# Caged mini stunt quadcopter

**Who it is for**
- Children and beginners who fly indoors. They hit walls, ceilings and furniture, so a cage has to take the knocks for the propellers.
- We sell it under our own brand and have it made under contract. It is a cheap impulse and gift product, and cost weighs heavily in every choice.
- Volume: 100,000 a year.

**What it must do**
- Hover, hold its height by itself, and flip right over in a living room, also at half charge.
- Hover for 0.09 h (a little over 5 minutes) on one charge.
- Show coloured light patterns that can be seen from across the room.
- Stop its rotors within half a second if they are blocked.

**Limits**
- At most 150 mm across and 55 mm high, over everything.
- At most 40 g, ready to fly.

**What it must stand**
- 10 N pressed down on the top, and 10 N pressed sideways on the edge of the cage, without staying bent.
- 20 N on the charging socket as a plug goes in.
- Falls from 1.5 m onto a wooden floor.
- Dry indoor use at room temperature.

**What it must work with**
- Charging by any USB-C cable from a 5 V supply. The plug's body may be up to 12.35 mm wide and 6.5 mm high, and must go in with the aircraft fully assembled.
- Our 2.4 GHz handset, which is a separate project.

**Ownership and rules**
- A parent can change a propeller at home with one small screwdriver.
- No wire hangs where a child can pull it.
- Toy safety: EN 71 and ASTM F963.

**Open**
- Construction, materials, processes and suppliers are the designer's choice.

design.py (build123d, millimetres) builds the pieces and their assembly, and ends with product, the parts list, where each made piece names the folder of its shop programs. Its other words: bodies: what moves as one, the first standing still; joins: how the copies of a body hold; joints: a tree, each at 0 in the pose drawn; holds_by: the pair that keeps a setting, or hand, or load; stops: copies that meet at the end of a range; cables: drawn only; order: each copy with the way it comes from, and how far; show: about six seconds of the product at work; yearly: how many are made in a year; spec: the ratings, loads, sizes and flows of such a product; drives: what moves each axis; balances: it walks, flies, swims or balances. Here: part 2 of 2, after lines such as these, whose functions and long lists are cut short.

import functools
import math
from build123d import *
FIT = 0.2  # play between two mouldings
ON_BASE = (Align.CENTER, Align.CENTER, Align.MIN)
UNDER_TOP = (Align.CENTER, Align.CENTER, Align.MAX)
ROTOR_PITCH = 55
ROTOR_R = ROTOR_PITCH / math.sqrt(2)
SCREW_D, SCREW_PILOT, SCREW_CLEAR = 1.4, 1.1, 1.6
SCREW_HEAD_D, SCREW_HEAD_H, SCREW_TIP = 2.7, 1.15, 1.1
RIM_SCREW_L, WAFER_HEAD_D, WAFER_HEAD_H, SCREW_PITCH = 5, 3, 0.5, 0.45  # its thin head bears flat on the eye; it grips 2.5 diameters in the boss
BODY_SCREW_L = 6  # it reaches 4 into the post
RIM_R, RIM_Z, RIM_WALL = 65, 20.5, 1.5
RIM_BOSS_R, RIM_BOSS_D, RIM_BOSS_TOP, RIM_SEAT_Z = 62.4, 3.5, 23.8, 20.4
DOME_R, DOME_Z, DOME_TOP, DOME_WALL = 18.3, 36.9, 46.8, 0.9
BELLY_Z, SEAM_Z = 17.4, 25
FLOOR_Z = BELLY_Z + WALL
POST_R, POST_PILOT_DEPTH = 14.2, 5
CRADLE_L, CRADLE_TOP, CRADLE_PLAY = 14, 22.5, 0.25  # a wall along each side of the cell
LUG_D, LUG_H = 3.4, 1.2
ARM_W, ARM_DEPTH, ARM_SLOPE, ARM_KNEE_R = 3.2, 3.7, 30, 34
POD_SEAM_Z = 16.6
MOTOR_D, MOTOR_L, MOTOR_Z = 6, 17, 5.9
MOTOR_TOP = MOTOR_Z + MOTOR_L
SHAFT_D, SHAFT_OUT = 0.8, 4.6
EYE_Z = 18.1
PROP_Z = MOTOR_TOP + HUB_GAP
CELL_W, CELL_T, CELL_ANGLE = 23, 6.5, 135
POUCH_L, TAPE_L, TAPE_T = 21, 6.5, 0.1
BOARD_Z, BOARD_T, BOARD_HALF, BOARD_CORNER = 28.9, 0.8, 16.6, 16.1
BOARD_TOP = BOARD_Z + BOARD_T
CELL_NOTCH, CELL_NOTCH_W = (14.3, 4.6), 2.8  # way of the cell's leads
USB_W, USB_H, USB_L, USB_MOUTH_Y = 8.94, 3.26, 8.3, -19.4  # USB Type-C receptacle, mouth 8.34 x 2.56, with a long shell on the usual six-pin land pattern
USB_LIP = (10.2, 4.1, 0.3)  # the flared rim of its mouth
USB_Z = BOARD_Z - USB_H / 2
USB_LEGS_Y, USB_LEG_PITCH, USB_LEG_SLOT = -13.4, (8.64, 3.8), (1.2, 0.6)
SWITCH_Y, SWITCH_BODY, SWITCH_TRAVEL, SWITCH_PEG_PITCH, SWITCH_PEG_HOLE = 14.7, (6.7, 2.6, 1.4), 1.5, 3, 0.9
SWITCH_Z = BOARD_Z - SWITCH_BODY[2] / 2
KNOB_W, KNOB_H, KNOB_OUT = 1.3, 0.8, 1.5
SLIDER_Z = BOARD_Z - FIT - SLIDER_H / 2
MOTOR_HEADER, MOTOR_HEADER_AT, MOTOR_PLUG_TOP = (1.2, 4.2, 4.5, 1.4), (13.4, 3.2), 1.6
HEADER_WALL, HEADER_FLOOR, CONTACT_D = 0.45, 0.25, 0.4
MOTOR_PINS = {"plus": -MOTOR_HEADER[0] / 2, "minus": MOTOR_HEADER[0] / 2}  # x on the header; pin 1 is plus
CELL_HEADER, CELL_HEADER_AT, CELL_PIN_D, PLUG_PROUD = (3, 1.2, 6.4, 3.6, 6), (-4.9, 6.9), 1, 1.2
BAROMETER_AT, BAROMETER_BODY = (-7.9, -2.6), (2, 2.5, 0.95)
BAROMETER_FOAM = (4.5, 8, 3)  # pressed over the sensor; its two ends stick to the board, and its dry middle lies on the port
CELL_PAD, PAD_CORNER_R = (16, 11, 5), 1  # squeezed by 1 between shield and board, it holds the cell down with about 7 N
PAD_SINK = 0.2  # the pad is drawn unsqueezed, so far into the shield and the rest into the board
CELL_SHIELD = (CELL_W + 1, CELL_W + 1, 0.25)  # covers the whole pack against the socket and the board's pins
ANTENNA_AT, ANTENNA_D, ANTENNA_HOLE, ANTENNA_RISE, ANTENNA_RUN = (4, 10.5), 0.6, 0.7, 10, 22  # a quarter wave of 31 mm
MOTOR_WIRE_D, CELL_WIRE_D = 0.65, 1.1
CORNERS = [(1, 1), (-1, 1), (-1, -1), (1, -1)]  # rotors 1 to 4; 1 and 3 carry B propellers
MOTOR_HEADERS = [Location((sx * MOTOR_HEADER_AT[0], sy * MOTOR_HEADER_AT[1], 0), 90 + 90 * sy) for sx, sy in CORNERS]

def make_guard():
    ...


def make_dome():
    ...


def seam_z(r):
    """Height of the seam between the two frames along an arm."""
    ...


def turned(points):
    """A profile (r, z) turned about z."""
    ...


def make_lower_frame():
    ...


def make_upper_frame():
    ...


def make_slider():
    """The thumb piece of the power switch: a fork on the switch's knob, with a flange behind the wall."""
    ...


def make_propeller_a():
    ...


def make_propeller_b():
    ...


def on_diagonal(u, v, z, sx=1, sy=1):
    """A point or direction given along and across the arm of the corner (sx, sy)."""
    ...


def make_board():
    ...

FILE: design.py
def die_cut(length, width, thickness):
    with BuildPart() as pad:
        with BuildSketch():
            RectangleRounded(length, width, PAD_CORNER_R)
        extrude(amount=thickness)
    return pad.part


def make_cell_pad():
    return die_cut(*CELL_PAD)


def make_cell_shield():
    return die_cut(*CELL_SHIELD)


def make_barometer_foam():
    return die_cut(*BAROMETER_FOAM)


def make_motor_can():
    # Can, brush cap, and the bored magnet with its two sleeve bearings
    r, bush = MOTOR_D / 2, SHAFT_D / 2 + 0.02
    with BuildPart() as can:
        add(turned([(0, 0), (r - 0.2, 0), (r, 0.2), (r, MOTOR_L - 0.3), (r - 0.3, MOTOR_L), (bush, MOTOR_L), (bush, MOTOR_L - 1.5), (0.75, MOTOR_L - 1.5), (0.75, 6), (bush, 6), (bush, 4.5),
                    (2.1, 4.5), (2.1, MOTOR_L - 1), (r - 0.3, MOTOR_L - 1), (r - 0.3, 2.4), (1.1, 2.4), (1.1, 1), (0, 1)]))
    return can.part


def make_motor_rotor():
    # Shaft, commutator and the self-supporting cup winding
    r, top = SHAFT_D / 2, MOTOR_L + SHAFT_OUT
    with BuildPart() as rotor:
        add(turned([(0, 1.05), (0.8, 1.05), (0.8, 3), (2.55, 3), (2.55, MOTOR_L - 1.6), (2.25, MOTOR_L - 1.6), (2.25, 4), (0.8, 4), (0.8, 4.45), (r, 4.45), (r, top - 0.15), (r - 0.15, top), (0, top)]))
    return rotor.part


def cell_block(start, end):
    with BuildPart() as block:
        with BuildSketch():
            RectangleRounded(CELL_W, CELL_W, 1.5)
        extrude(amount=CELL_T)
        fillet(block.edges().filter_by(Plane.XY), 0.8)
        with Locations((start, 0, 0)):
            Box(end - start, CELL_W, CELL_T, align=(Align.MIN, Align.CENTER, Align.MIN), mode=Mode.INTERSECT)
    return block.part


def make_cell():
    """The pouch; its end with the tabs lies inside the tape."""
    taped = CELL_W / 2 - TAPE_L
    with BuildPart() as pouch:
        add(cell_block(-CELL_W / 2, taped))
        with Locations((taped, 0, CELL_T / 2)):
            tongue = Box(POUCH_L + TAPE_L - CELL_W, CELL_W - 2 * TAPE_T, CELL_T - 2 * TAPE_T, align=(Align.MIN, Align.CENTER, Align.CENTER), mode=Mode.PRIVATE)
        add(tongue.fillet(0.7, tongue.edges().filter_by(Axis.X)))
    return pouch.part


def make_cell_protection():
    """The cell's protection board, folded against the pouch's end under polyimide tape."""
    with BuildPart() as end:
        add(cell_block(CELL_W / 2 - TAPE_L, CELL_W / 2))
        add(make_cell(), mode=Mode.SUBTRACT)
    return end.part


def make_usb_socket():
    """The shell of a USB Type-C receptacle, with four legs; its mouth lies at y = 0."""
    with BuildPart() as socket:
        with BuildSketch(Plane.XZ):
            RectangleRounded(USB_W, USB_H, 1.3)
            RectangleRounded(USB_W - 0.6, USB_H - 0.7, 1.0, mode=Mode.SUBTRACT)
        extrude(amount=-USB_L)
        with BuildSketch(Plane.XZ):
            RectangleRounded(*USB_LIP[:2], 1.8)
            RectangleRounded(USB_W - 0.6, USB_H - 0.7, 1.0, mode=Mode.SUBTRACT)
        extrude(amount=USB_LIP[2])
        chamfer(socket.faces().sort_by(Axis.Y)[0].inner_wires()[0].edges(), 0.2)
        with Locations((0, USB_LEGS_Y - USB_MOUTH_Y, 0)), GridLocations(*USB_LEG_PITCH, 2, 2):
            Box(0.28, 0.8, USB_H / 2 + BOARD_T, align=ON_BASE)
        with Locations((0, USB_L - 1, 0)), GridLocations(4, 0, 2, 1):
            Box(1, 1, USB_H, mode=Mode.SUBTRACT)
    return socket.part


def make_usb_insert():
    """The receptacle's insulator with its tongue, 6.69 x 0.7, and two studs that lock it in the shell."""
    with BuildPart() as insert:
        with BuildSketch(Plane.XZ.offset(-USB_L)):
            RectangleRounded(USB_W - 0.6, USB_H - 0.7, 1.0)
        extrude(amount=USB_L - 6.2)
        with Locations((0, USB_L - 1, 0)), GridLocations(4, 0, 2, 1):
            Box(1, 1, USB_H - 0.1)
        with Locations((0, 1.5, 0)):
            Box(6.69, 5, 0.7, align=(Align.CENTER, Align.MIN, Align.CENTER))
    return insert.part


def make_switch():
    with BuildPart() as switch:
        Box(*SWITCH_BODY)
        with Locations((0, SWITCH_BODY[1] / 2, 0)):
            Box(KNOB_W + SWITCH_TRAVEL, 2.6, KNOB_H + 0.1, mode=Mode.SUBTRACT)
        with Locations((0, 0, SWITCH_BODY[2] / 2)), GridLocations(SWITCH_PEG_PITCH, 0, 2, 1):
            Cylinder(SWITCH_PEG_HOLE / 2 - 0.05, 0.5, align=ON_BASE)
    return switch.part


def make_switch_knob():
    with BuildPart() as knob:
        with Locations((0, SWITCH_BODY[1] / 2 - 1.25, 0)):
            Box(KNOB_W, KNOB_OUT + 1.25, KNOB_H, align=(Align.CENTER, Align.MIN, Align.CENTER))
    return knob.part


def motor_plug_body(play, top):
    """The plug's outline: its shoulders stand behind the header's mouth, so that it goes in one way only and can't be pulled out by its leads."""
    pitch, width, length, _ = MOTOR_HEADER
    with BuildPart() as plug:
        with BuildSketch(Plane.XY.offset(HEADER_FLOOR)):
            Rectangle(width - 2 * (HEADER_WALL + play), length - 2 * (HEADER_WALL + play))
            Rectangle(2 * (pitch - play), length / 2, align=(Align.CENTER, Align.MAX))
        extrude(amount=top - HEADER_FLOOR)
    return plug.part


def motor_contacts():
    pitch, _, length, height = MOTOR_HEADER
    with BuildPart() as contacts:
        with Locations((0, length / 5, HEADER_FLOOR)), GridLocations(pitch, 0, 2, 1):
            Cylinder(CONTACT_D / 2, height - 2 * HEADER_FLOOR, align=ON_BASE)
    return contacts.part


def make_motor_socket():
    """A low surface-mounted header, open upward and toward -y."""
    with BuildPart() as socket:
        Box(*MOTOR_HEADER[1:], align=ON_BASE)
        add(motor_plug_body(0, MOTOR_PLUG_TOP), mode=Mode.SUBTRACT)
        add(motor_contacts())
    return socket.part


def make_motor_plug():
    with BuildPart() as plug:
        add(motor_plug_body(0.03, MOTOR_PLUG_TOP))
        add(motor_contacts(), mode=Mode.SUBTRACT)
    return plug.part


def make_cell_socket():
    """A shrouded two-pin header with a keyway; its pins reach through the board."""
    pitch, _, length, width, height = CELL_HEADER
    with BuildPart() as socket:
        Box(length, width, height, align=ON_BASE)
        with Locations((0, 0, 1)):
            Box(length - 0.9, width - 0.9, height, align=ON_BASE, mode=Mode.SUBTRACT)
        with Locations((0, width / 2, 1.5)):
            Box(pitch, 1.2, height, align=ON_BASE, mode=Mode.SUBTRACT)
        with Locations((0, 0, -BOARD_T - 1)), GridLocations(pitch, 0, 2, 1):
            Cylinder(CELL_PIN_D / 2, BOARD_T + height, align=ON_BASE)
    return socket.part


def make_cell_plug():
    pitch, _, length, width, height = CELL_HEADER
    with BuildPart() as plug:
        with Locations((0, 0, 1)):
            Box(length - 0.95, width - 0.95, height - 1, align=ON_BASE)
        with Locations((0, 0, height)):
            Box(length, width - 0.4, PLUG_PROUD, align=ON_BASE)
        with Locations((0, width / 2 - 0.5, 1.7)):
            Box(pitch - 0.1, 0.8, height - 1.7, align=ON_BASE)
        with Locations((0, 0, 1)), GridLocations(pitch, 0, 2, 1):
            Cylinder(CELL_PIN_D / 2, height - 1.8, align=ON_BASE, mode=Mode.SUBTRACT)
    return plug.part


def make_antenna():
    """A stiff insulated wire that rises from the board and runs forward under the dome."""
    with BuildPart() as antenna:
        with BuildLine(Plane.YZ) as way:
            FilletPolyline((0, -BOARD_T - 0.5), (0, ANTENNA_RISE), (-ANTENNA_RUN, ANTENNA_RISE), radius=2)
        with BuildSketch(Plane.XY.offset(-BOARD_T - 0.5)):
            Circle(ANTENNA_D / 2)
        sweep(path=way.line)
    return antenna.part


def make_barometer():
    """The pressure sensor's can, with its port."""
    with BuildPart() as barometer:
        Box(*BAROMETER_BODY, align=ON_BASE)
        with Locations((0, BAROMETER_BODY[1] / 4, BAROMETER_BODY[2])):
            Hole(0.15, 0.3)
    return barometer.part


def cross_recess(top):
    with BuildPart() as recess:
        with Locations((0, 0, top)), PolarLocations(0, 2, angular_range=180):
            Box(1.2, 0.3, 0.6, align=UNDER_TOP)
    return recess.part


def make_rim_screw():
    """A wafer-head thread-forming screw with a blunt end."""
    r, head = SCREW_D / 2, WAFER_HEAD_D / 2
    with BuildPart() as screw:
        add(turned([(0, -RIM_SCREW_L), (r - 0.3, -RIM_SCREW_L), (r, 0.4 - RIM_SCREW_L), (r, 0), (head, 0), (head, WAFER_HEAD_H - 0.2), (head - 0.2, WAFER_HEAD_H), (0, WAFER_HEAD_H)]))
        add(cross_recess(WAFER_HEAD_H), mode=Mode.SUBTRACT)
    return screw.part


def make_body_screw():
    """A pan-head thread-forming screw."""
    r, head = SCREW_D / 2, SCREW_HEAD_D / 2
    with BuildPart() as screw:
        add(turned([(0, -BODY_SCREW_L), (0.15, -BODY_SCREW_L), (r, SCREW_TIP - BODY_SCREW_L), (r, 0), (head, 0), (head, 0.65), (head - 0.4, SCREW_HEAD_H), (0, SCREW_HEAD_H)]))
        add(cross_recess(SCREW_HEAD_H), mode=Mode.SUBTRACT)
    return screw.part


def motor_lead(corner, header, pole):
    """From the motor's brush cap round the foot, up the riser and the arm, through the board's notch and level into the header's pin for that pole."""
    sx, sy = corner
    plug = (header * Location((MOTOR_PINS[pole], -MOTOR_HEADER[2] / 2, BOARD_TOP + (HEADER_FLOOR + MOTOR_PLUG_TOP) / 2))).position
    v = math.copysign(MOTOR_WIRE_D / 2 + 0.03, MOTOR_HEADER_AT[0] - abs(plug.X))
    slope, riser, bend = math.radians(ARM_SLOPE), ROTOR_R - 4.05, 2.3
    climb, up, down = (-math.cos(slope), 0, math.sin(slope)), (0, 0, 1), (0, 0, -1)
    way = [((ROTOR_R, v, MOTOR_Z), down), (((ROTOR_R + riser) / 2, v, MOTOR_Z - 2), (-1, 0, 0)), ((riser, v, MOTOR_Z), up), ((riser, v, POD_SEAM_Z - 2.6), up),
           ((ARM_KNEE_R - 0.6, v, seam_z(ARM_KNEE_R - 0.6) - 0.7), climb), ((21.5, v, seam_z(21.5) - 0.85), climb), ((19.2, v - 0.4, SEAM_Z - 1.0), (-0.9, -0.4, 0.1)),
           ((16.8, v - 2.4, SEAM_Z - 0.6), (-0.7, -0.55, 0.4))]
    notch = plug + Vector(0, sy * bend, -bend)
    return [*(["body", on_diagonal(*spot, sx, sy), on_diagonal(*heading, sx, sy)] for spot, heading in way), ["body", list(notch), up], ["body", list(plug), (0, -sy, 0)]]


def cell_lead(side):
    """From the cell's taped end over the cradle's wall, up through the board's notch and down into the plug."""
    out, up = Vector(on_diagonal(1, 0, 0, *CORNERS[1])), Vector(0, 0, 1)
    notch = Vector(on_diagonal(CELL_NOTCH[0] + 0.1, CELL_NOTCH[1] + side * 0.6, 0, *CORNERS[1]))
    reach = notch.dot(out) - CELL_W / 2
    plug = Vector(CELL_HEADER_AT[0] + side * CELL_HEADER[0] / 2, CELL_HEADER_AT[1], BOARD_TOP + CELL_HEADER[4] + PLUG_PROUD)
    rise = notch + up * plug.Z
    leaves = CRADLE_TOP + CELL_WIRE_D / 2 + FIT
    way = [(notch - out * reach + up * leaves, out * 4 + up), (notch + up * (leaves + 1.3 * reach), up), (rise, up),
           ((rise + plug) / 2 + up * (plug - rise).length / 2, plug - rise), (plug, -up)]
    return [["body", list(spot), list(heading.normalized())] for spot, heading in way]


ROTORS = [(sx * ROTOR_PITCH / 2, sy * ROTOR_PITCH / 2) for sx, sy in CORNERS]
ROTORS_A, ROTORS_B = ROTORS[1::2], ROTORS[0::2]

if __name__ == "__main__":
    can, rotor, prop_a, prop_b = make_motor_can(), make_motor_rotor(), make_propeller_a(), make_propeller_b()
    motor_socket, motor_plug, rim_screw, body_screw = make_motor_socket(), make_motor_plug(), make_rim_screw(), make_body_screw()
    on_board, in_belly = Location((0, 0, BOARD_TOP)), Location((0, 0, FLOOR_Z), CELL_ANGLE)
    assembly = Compound(children=[
        Location() * make_lower_frame(),  # Lower frame-1
        Location() * make_upper_frame(),  # Upper frame-1
        Location() * make_guard(),  # Guard-1
        Location() * make_dome(),  # Dome-1
        *[Location((x, y, MOTOR_Z)) * can for x, y in ROTORS_A],  # Motor A can
        *[Location((x, y, MOTOR_Z)) * rotor for x, y in ROTORS_A],  # Motor A rotor
        *[Location((x, y, PROP_Z)) * prop_a for x, y in ROTORS_A],  # Propeller A
        *[Location((x, y, MOTOR_Z)) * can for x, y in ROTORS_B],  # Motor B can
        *[Location((x, y, MOTOR_Z)) * rotor for x, y in ROTORS_B],  # Motor B rotor
        *[Location((x, y, PROP_Z)) * prop_b for x, y in ROTORS_B],  # Propeller B
        in_belly * make_cell(),  # Cell-1
        in_belly * make_cell_protection(),  # Cell protection-1
        in_belly * Location((0, 0, CELL_T)) * make_cell_shield(),  # Cell shield-1
        Location((0, 0, FLOOR_Z + CELL_T + CELL_SHIELD[2] - PAD_SINK)) * make_cell_pad(),  # Cell pad-1
        Location((0, 0, BOARD_Z)) * make_board(),  # Flight board-1
        Location((0, USB_MOUTH_Y, USB_Z)) * make_usb_socket(),  # USB socket-1
        Location((0, USB_MOUTH_Y, USB_Z)) * make_usb_insert(),  # USB insert-1
        Location((0, SWITCH_Y, SWITCH_Z)) * make_switch(),  # Power switch-1
        Location((-SWITCH_TRAVEL / 2, SWITCH_Y, SWITCH_Z)) * make_switch_knob(),  # Switch knob-1
        Location((-SWITCH_TRAVEL / 2, 0, SLIDER_Z)) * make_slider(),  # Slider-1
        *[on_board * place * motor_socket for place in MOTOR_HEADERS],  # Motor socket
        *[on_board * place * motor_plug for place in MOTOR_HEADERS],  # Motor plug
        on_board * Location(CELL_HEADER_AT) * make_cell_socket(),  # Cell socket-1
        on_board * Location(CELL_HEADER_AT) * make_cell_plug(),  # Cell plug-1
        on_board * Location(BAROMETER_AT) * make_barometer(),  # Barometer-1
        on_board * Location(BAROMETER_AT) * make_barometer_foam(),  # Barometer foam-1
        on_board * Location(ANTENNA_AT) * make_antenna(),  # Antenna-1
        *[Location(on_diagonal(POST_R, 0, BOARD_TOP + LUG_H, *corner)) * body_screw for corner in CORNERS],  # Body screw
        *[Location(on_diagonal(RIM_BOSS_R, 0, EYE_Z, *corner), (180, 0, 0)) * rim_screw for corner in CORNERS],  # Rim screw
    ])

four = lambda name: [f"{name}-{k}" for k in range(1, 5)]
DRIVES = [("far right rotor", "B", 1), ("far left rotor", "A", 1), ("near left rotor", "B", 2), ("near right rotor", "A", 2)]
TURN = {"A": -1, "B": 1}
LEADS = {"A": {"plus": "red", "minus": "blue"}, "B": {"plus": "white", "minus": "black"}}
MOTOR = "brushed coreless motor 0617, 0.8 mm shaft, 3.7 V, 1.3 ohm, 45000 rpm free, 28 AWG leads, {}"
CELL = "lithium polymer cell 652321, 3.7 V 220 mAh 30C, 60C burst, 23 x 23 x 6.5 at most over its protection board with thermistor cut-off"
USB = "USB-C receptacle, 6 pins, long flared shell, charging only, 5 V 3 A"
SWITCH = "slide switch SPDT PCM12, 6 V 0.3 A"
ABOVE, BELOW = [0, 0, 1], [0, 0, -1]
spin = lambda *turns: {name: TURN[hand] * 360 * n for (name, hand, _), n in zip(DRIVES, turns)}

product = {
    "name": "Caged mini stunt quadcopter",
    "yearly": 100000,
    "pieces": {
        "Lower frame": {"folder": "lower_frame", "material": "PP", "finish": "#c2c2c5 translucent plastic"},
        "Upper frame": {"folder": "upper_frame", "material": "PP", "finish": "#c2c2c5 translucent plastic"},
        "Guard": {"folder": "guard", "material": "PA6", "finish": "#d2d3d5 frosted translucent plastic"},
        "Dome": {"folder": "dome", "material": "ABS", "finish": "#ffffff plastic"},
        "Propeller A": {"folder": "propeller_a", "material": "PP", "finish": "#d9f22c plastic"},
        "Propeller B": {"folder": "propeller_b", "material": "PP", "finish": "#d9f22c plastic"},
        "Slider": {"folder": "slider", "material": "acetal (POM)", "finish": "black plastic"},
        "Flight board": {"folder": "flight_board", "material": "FR4", "finish": "#2f6b34 plastic"},
        "Cell shield": {"folder": "cell_shield", "material": "PET", "finish": "light grey plastic"},
        "Cell pad": {"folder": "cell_pad", "material": "foam", "finish": "dark grey foam"},
        "Barometer foam": {"folder": "barometer_foam", "material": "foam", "finish": "black foam"},
        "Motor A can": {"bought": MOTOR.format("clockwise, red and blue"), "material": "steel", "finish": "nickel", "grams": 1.7},
        "Motor A rotor": {"bought": MOTOR.format("clockwise, red and blue"), "material": "steel", "finish": "copper", "grams": 0.35},
        "Motor B can": {"bought": MOTOR.format("anticlockwise, white and black"), "material": "steel", "finish": "nickel", "grams": 1.7},
        "Motor B rotor": {"bought": MOTOR.format("anticlockwise, white and black"), "material": "steel", "finish": "copper", "grams": 0.35},
        "Cell": {"bought": CELL, "finish": "aluminium", "grams": 5.9},
        "Cell protection": {"bought": CELL, "finish": "#b9743a plastic", "grams": 0.5},
        "USB socket": {"bought": USB, "material": "stainless steel 304", "finish": "chrome", "grams": 0.4},
        "USB insert": {"bought": USB, "finish": "black plastic", "grams": 0.1},
        "Power switch": {"bought": SWITCH, "finish": "nickel", "grams": 0.08},
        "Switch knob": {"bought": SWITCH, "finish": "black plastic", "grams": 0.01},
        "Motor socket": {"bought": "keyed header Pico-EZmate 78171-0002, 2 pins, 1.2 mm, 3 A", "finish": "black plastic", "grams": 0.03},
        "Motor plug": {"bought": "keyed crimp plug Pico-EZmate 78172-0002, 2 pins, 1.2 mm, 3 A on 28 AWG", "finish": "black plastic", "grams": 0.02},
        "Cell socket": {"bought": "keyed battery header, 2 pins of 1 mm, 9 A", "finish": "#efe9d8 plastic", "grams": 0.2},
        "Cell plug": {"bought": "keyed battery plug, 2 pins of 1 mm, 9 A", "finish": "white plastic", "grams": 0.1},
        "Barometer": {"bought": "barometer BMP280, 3 V, LGA-8", "finish": "nickel", "grams": 0.01},
        "Antenna": {"bought": "wire antenna 2.4 GHz, 31 mm", "material": "copper", "finish": "grey plastic", "grams": 0.04},
        "Body screw": {"bought": f"TAPPING {SCREW_D}x{BODY_SCREW_L}"},
        "Rim screw": {"bought": f"wafer-head thread-forming screw {SCREW_D} x {RIM_SCREW_L}", "material": "steel", "finish": "blackened steel",
                      "threads": [{"male": True, "d": SCREW_D, "pitch": -SCREW_PITCH, "from": [0, 0, 0], "to": [0, 0, -RIM_SCREW_L]}]},
    },
    "bodies": {
        "body": ["Lower frame-1"],
        **{name: [f"Motor {hand} rotor-{k}", f"Propeller {hand}-{k}"] for name, hand, k in DRIVES},
        "slider": ["Switch knob-1", "Slider-1"],
    },

    "joins": [
        *[[f"Motor {hand} can-{k}", "Lower frame-1", "press"] for _, hand, k in DRIVES],
        *[[f"Propeller {hand}-{k}", f"Motor {hand} rotor-{k}", "press"] for _, hand, k in DRIVES],
        ["Upper frame-1", "Lower frame-1", "snap"],
        ["Dome-1", "Upper frame-1", "snap"],
        ["Guard-1", "Dome-1", "snap"],
        *[[part, "Flight board-1", "solder"] for part in (*four("Motor socket"), "Cell socket-1", "USB socket-1", "Power switch-1", "Barometer-1", "Antenna-1")],
        *[[plug, socket, "press"] for plug, socket in (*zip(four("Motor plug"), four("Motor socket")), ("Cell plug-1", "Cell socket-1"))],  # held by their spring contacts and pulled out by hand
        ["Cell protection-1", "Cell-1", "glue"],  # taped on by the cell's maker
        ["Cell shield-1", "Cell-1", "glue"],
        ["Cell pad-1", "Cell shield-1", "glue"],
        ["Barometer foam-1", "Flight board-1", "glue"],
    ],
    "joints": [
        *[{"name": name, "type": "hinge", "on": "body", "moves": name, "at": [x, y, MOTOR_TOP], "axis": [0, 0, 1]} for (name, _, _), (x, y) in zip(DRIVES, ROTORS)],
        {"name": "power", "type": "slide", "on": "body", "moves": "slider", "at": [0, SWITCH_Y, SWITCH_Z], "axis": [1, 0, 0], "range": [0, SWITCH_TRAVEL], "holds_by": ["Switch knob-1", "Power switch-1"]},
    ],
    "stops": [{"joint": "power", "at": at, "between": ["Switch knob-1", "Power switch-1"]} for at in (0, SWITCH_TRAVEL)],
    # Direct drive, 0.77 mN m an ampere; the board limits each motor to a mean of 1 A, which is the peak torque.
    # With 0.13 ohm in the cell and 0.11 in each motor's leads and switch: hover at 21500 rpm, 0.6 A and 8.4 g of thrust a rotor;
    # full throttle at 28500 rpm and 14.5 g on a full cell (1.7 times the weight), 27000 rpm and 13 g at half charge (1.5), 12 g at 3.7 V (1.4).
    "drives": [{"joint": name, "by": [f"Motor {hand} can-{k}", f"Motor {hand} rotor-{k}"], "rated": 0.00042, "peak": 0.0007, "speed": 27000 * 6, "brake": False} for name, hand, k in DRIVES],
    "balances": True,
    # Rails
    #   VBUS, 5 V 0.27 A, from the USB-C socket to the charger U6, which charges the cell to 4.2 V and has no other load, and through D11 to VSW.
    #   VBAT, 3.7 V, from the cell (6.6 A, 13 A in bursts) by two 24 AWG leads and J2 to the four motor headers: 2.4 A in hover, a mean of 4.1 A at most.
    #   VSW, 0.1 A, to the regulator U5 and the lights: 3.7 V from VBAT through the power switch and Q5, or 4.7 V from VBUS, which shuts Q5. No motor current passes the switch.
    #   3 V, 0.04 A, from U5 to controller U1, radio U2, inertial sensor U3 and barometer U4, all on the board.
    # Rotors 1 to 4: low-side MOSFETs Q1 to Q4 (5.7 A) with Schottky diodes and 20 milliohm shunts, headers J3 to J6 (3 A, plus on pin 1), two 28 AWG leads each.
    # A rotor at rest draws pulses of 2.8 A at most, and four together 9 A; if that lasts 0.2 s, the controller stops all four.
    # Stop: with the switch off the controller is dead, and pull-downs shut all four MOSFETs; with the cable in, it keeps them shut. There are no brakes or encoders.
    "cables": [
        *[{"d": MOTOR_WIRE_D, "finish": f"{colour} plastic", "through": motor_lead(corner, header, pole)}
          for corner, header, (_, hand, _) in zip(CORNERS, MOTOR_HEADERS, DRIVES) for pole, colour in LEADS[hand].items()],
        *[{"d": CELL_WIRE_D, "finish": f"{colour} plastic", "through": cell_lead(side)} for side, colour in ((-1, "red"), (1, "black"))],
    ],
    "order": [
        {"put": ["Lower frame-1"]},
        *[{"put": [f"Motor {hand} can-{k}", f"Motor {hand} rotor-{k}"], "from": ABOVE, "travel": 20} for _, hand, k in DRIVES],
        {"put": ["Cell-1", "Cell protection-1"], "from": ABOVE, "travel": 15},
        {"put": ["Cell shield-1"], "from": ABOVE, "travel": 8},
        {"put": ["Cell pad-1"], "from": ABOVE, "travel": 8},
        {"group": "electronics", "steps": [
            {"put": ["Flight board-1"]},
            {"put": ["USB socket-1", "USB insert-1"], "from": BELOW, "travel": 6},
            {"put": ["Power switch-1", "Switch knob-1"], "from": BELOW, "travel": 6},
            {"put": [*four("Motor socket"), "Cell socket-1", "Barometer-1", "Antenna-1"], "from": ABOVE, "travel": 15},
            {"put": ["Barometer foam-1"], "from": ABOVE, "travel": 12},
        ]},
        {"put": ["@electronics"], "from": ABOVE, "travel": 15},
        {"put": ["Slider-1"], "from": [0, 1, 0], "travel": 8},
        {"put": [*four("Motor plug"), "Cell plug-1"], "from": ABOVE, "travel": 15},
        {"put": ["Upper frame-1"], "from": ABOVE, "travel": 32},
        {"put": four("Body screw"), "from": ABOVE, "travel": 18},
        {"put": [f"Propeller {hand}-{k}" for _, hand, k in DRIVES], "from": ABOVE, "travel": 20},
        {"put": ["Dome-1"], "from": ABOVE, "travel": 10},
        {"put": ["Guard-1"], "from": ABOVE, "travel": 30},
        {"put": four("Rim screw"), "from": BELOW, "travel": 8},
    ],
    "show": [
        {"move": {"power": SWITCH_TRAVEL}, "seconds": 0.5},
        {"light": True, "seconds": 0.4},
        {"move": spin(2, 2, 2, 2), "seconds": 1.1, "steady": True},
        {"move": spin(7, 7, 7, 7), "seconds": 1.3, "steady": True},
        {"move": spin(12, 10, 10, 12), "seconds": 1, "steady": True},
        {"move": spin(17, 13, 15, 15), "seconds": 1, "steady": True},
        {"move": spin(19, 15, 17, 17), "seconds": 1},
    ],
    "spec": {"size": [2 * RIM_R, 2 * RIM_R, DOME_TOP], "grams": 31, "volts": 3.7, "watts": 8.9, "run_hours": 0.09,
             # Estimated handling loads: a finger on the dome or the rim, and the push that seats a USB-C plug. A hand's full force would bend cage and arms for good.
             "loads": [{"on": "Dome-1", "newtons": 10, "way": BELOW, "at": [0, 0, DOME_TOP]},
                       {"on": "Guard-1", "newtons": 10, "way": [0, 1, 0], "at": [0, -RIM_R, RIM_Z + 2]},
                       {"on": "USB socket-1", "newtons": 20, "way": [0, 1, 0], "at": [0, USB_MOUTH_Y, USB_Z]}]},
}
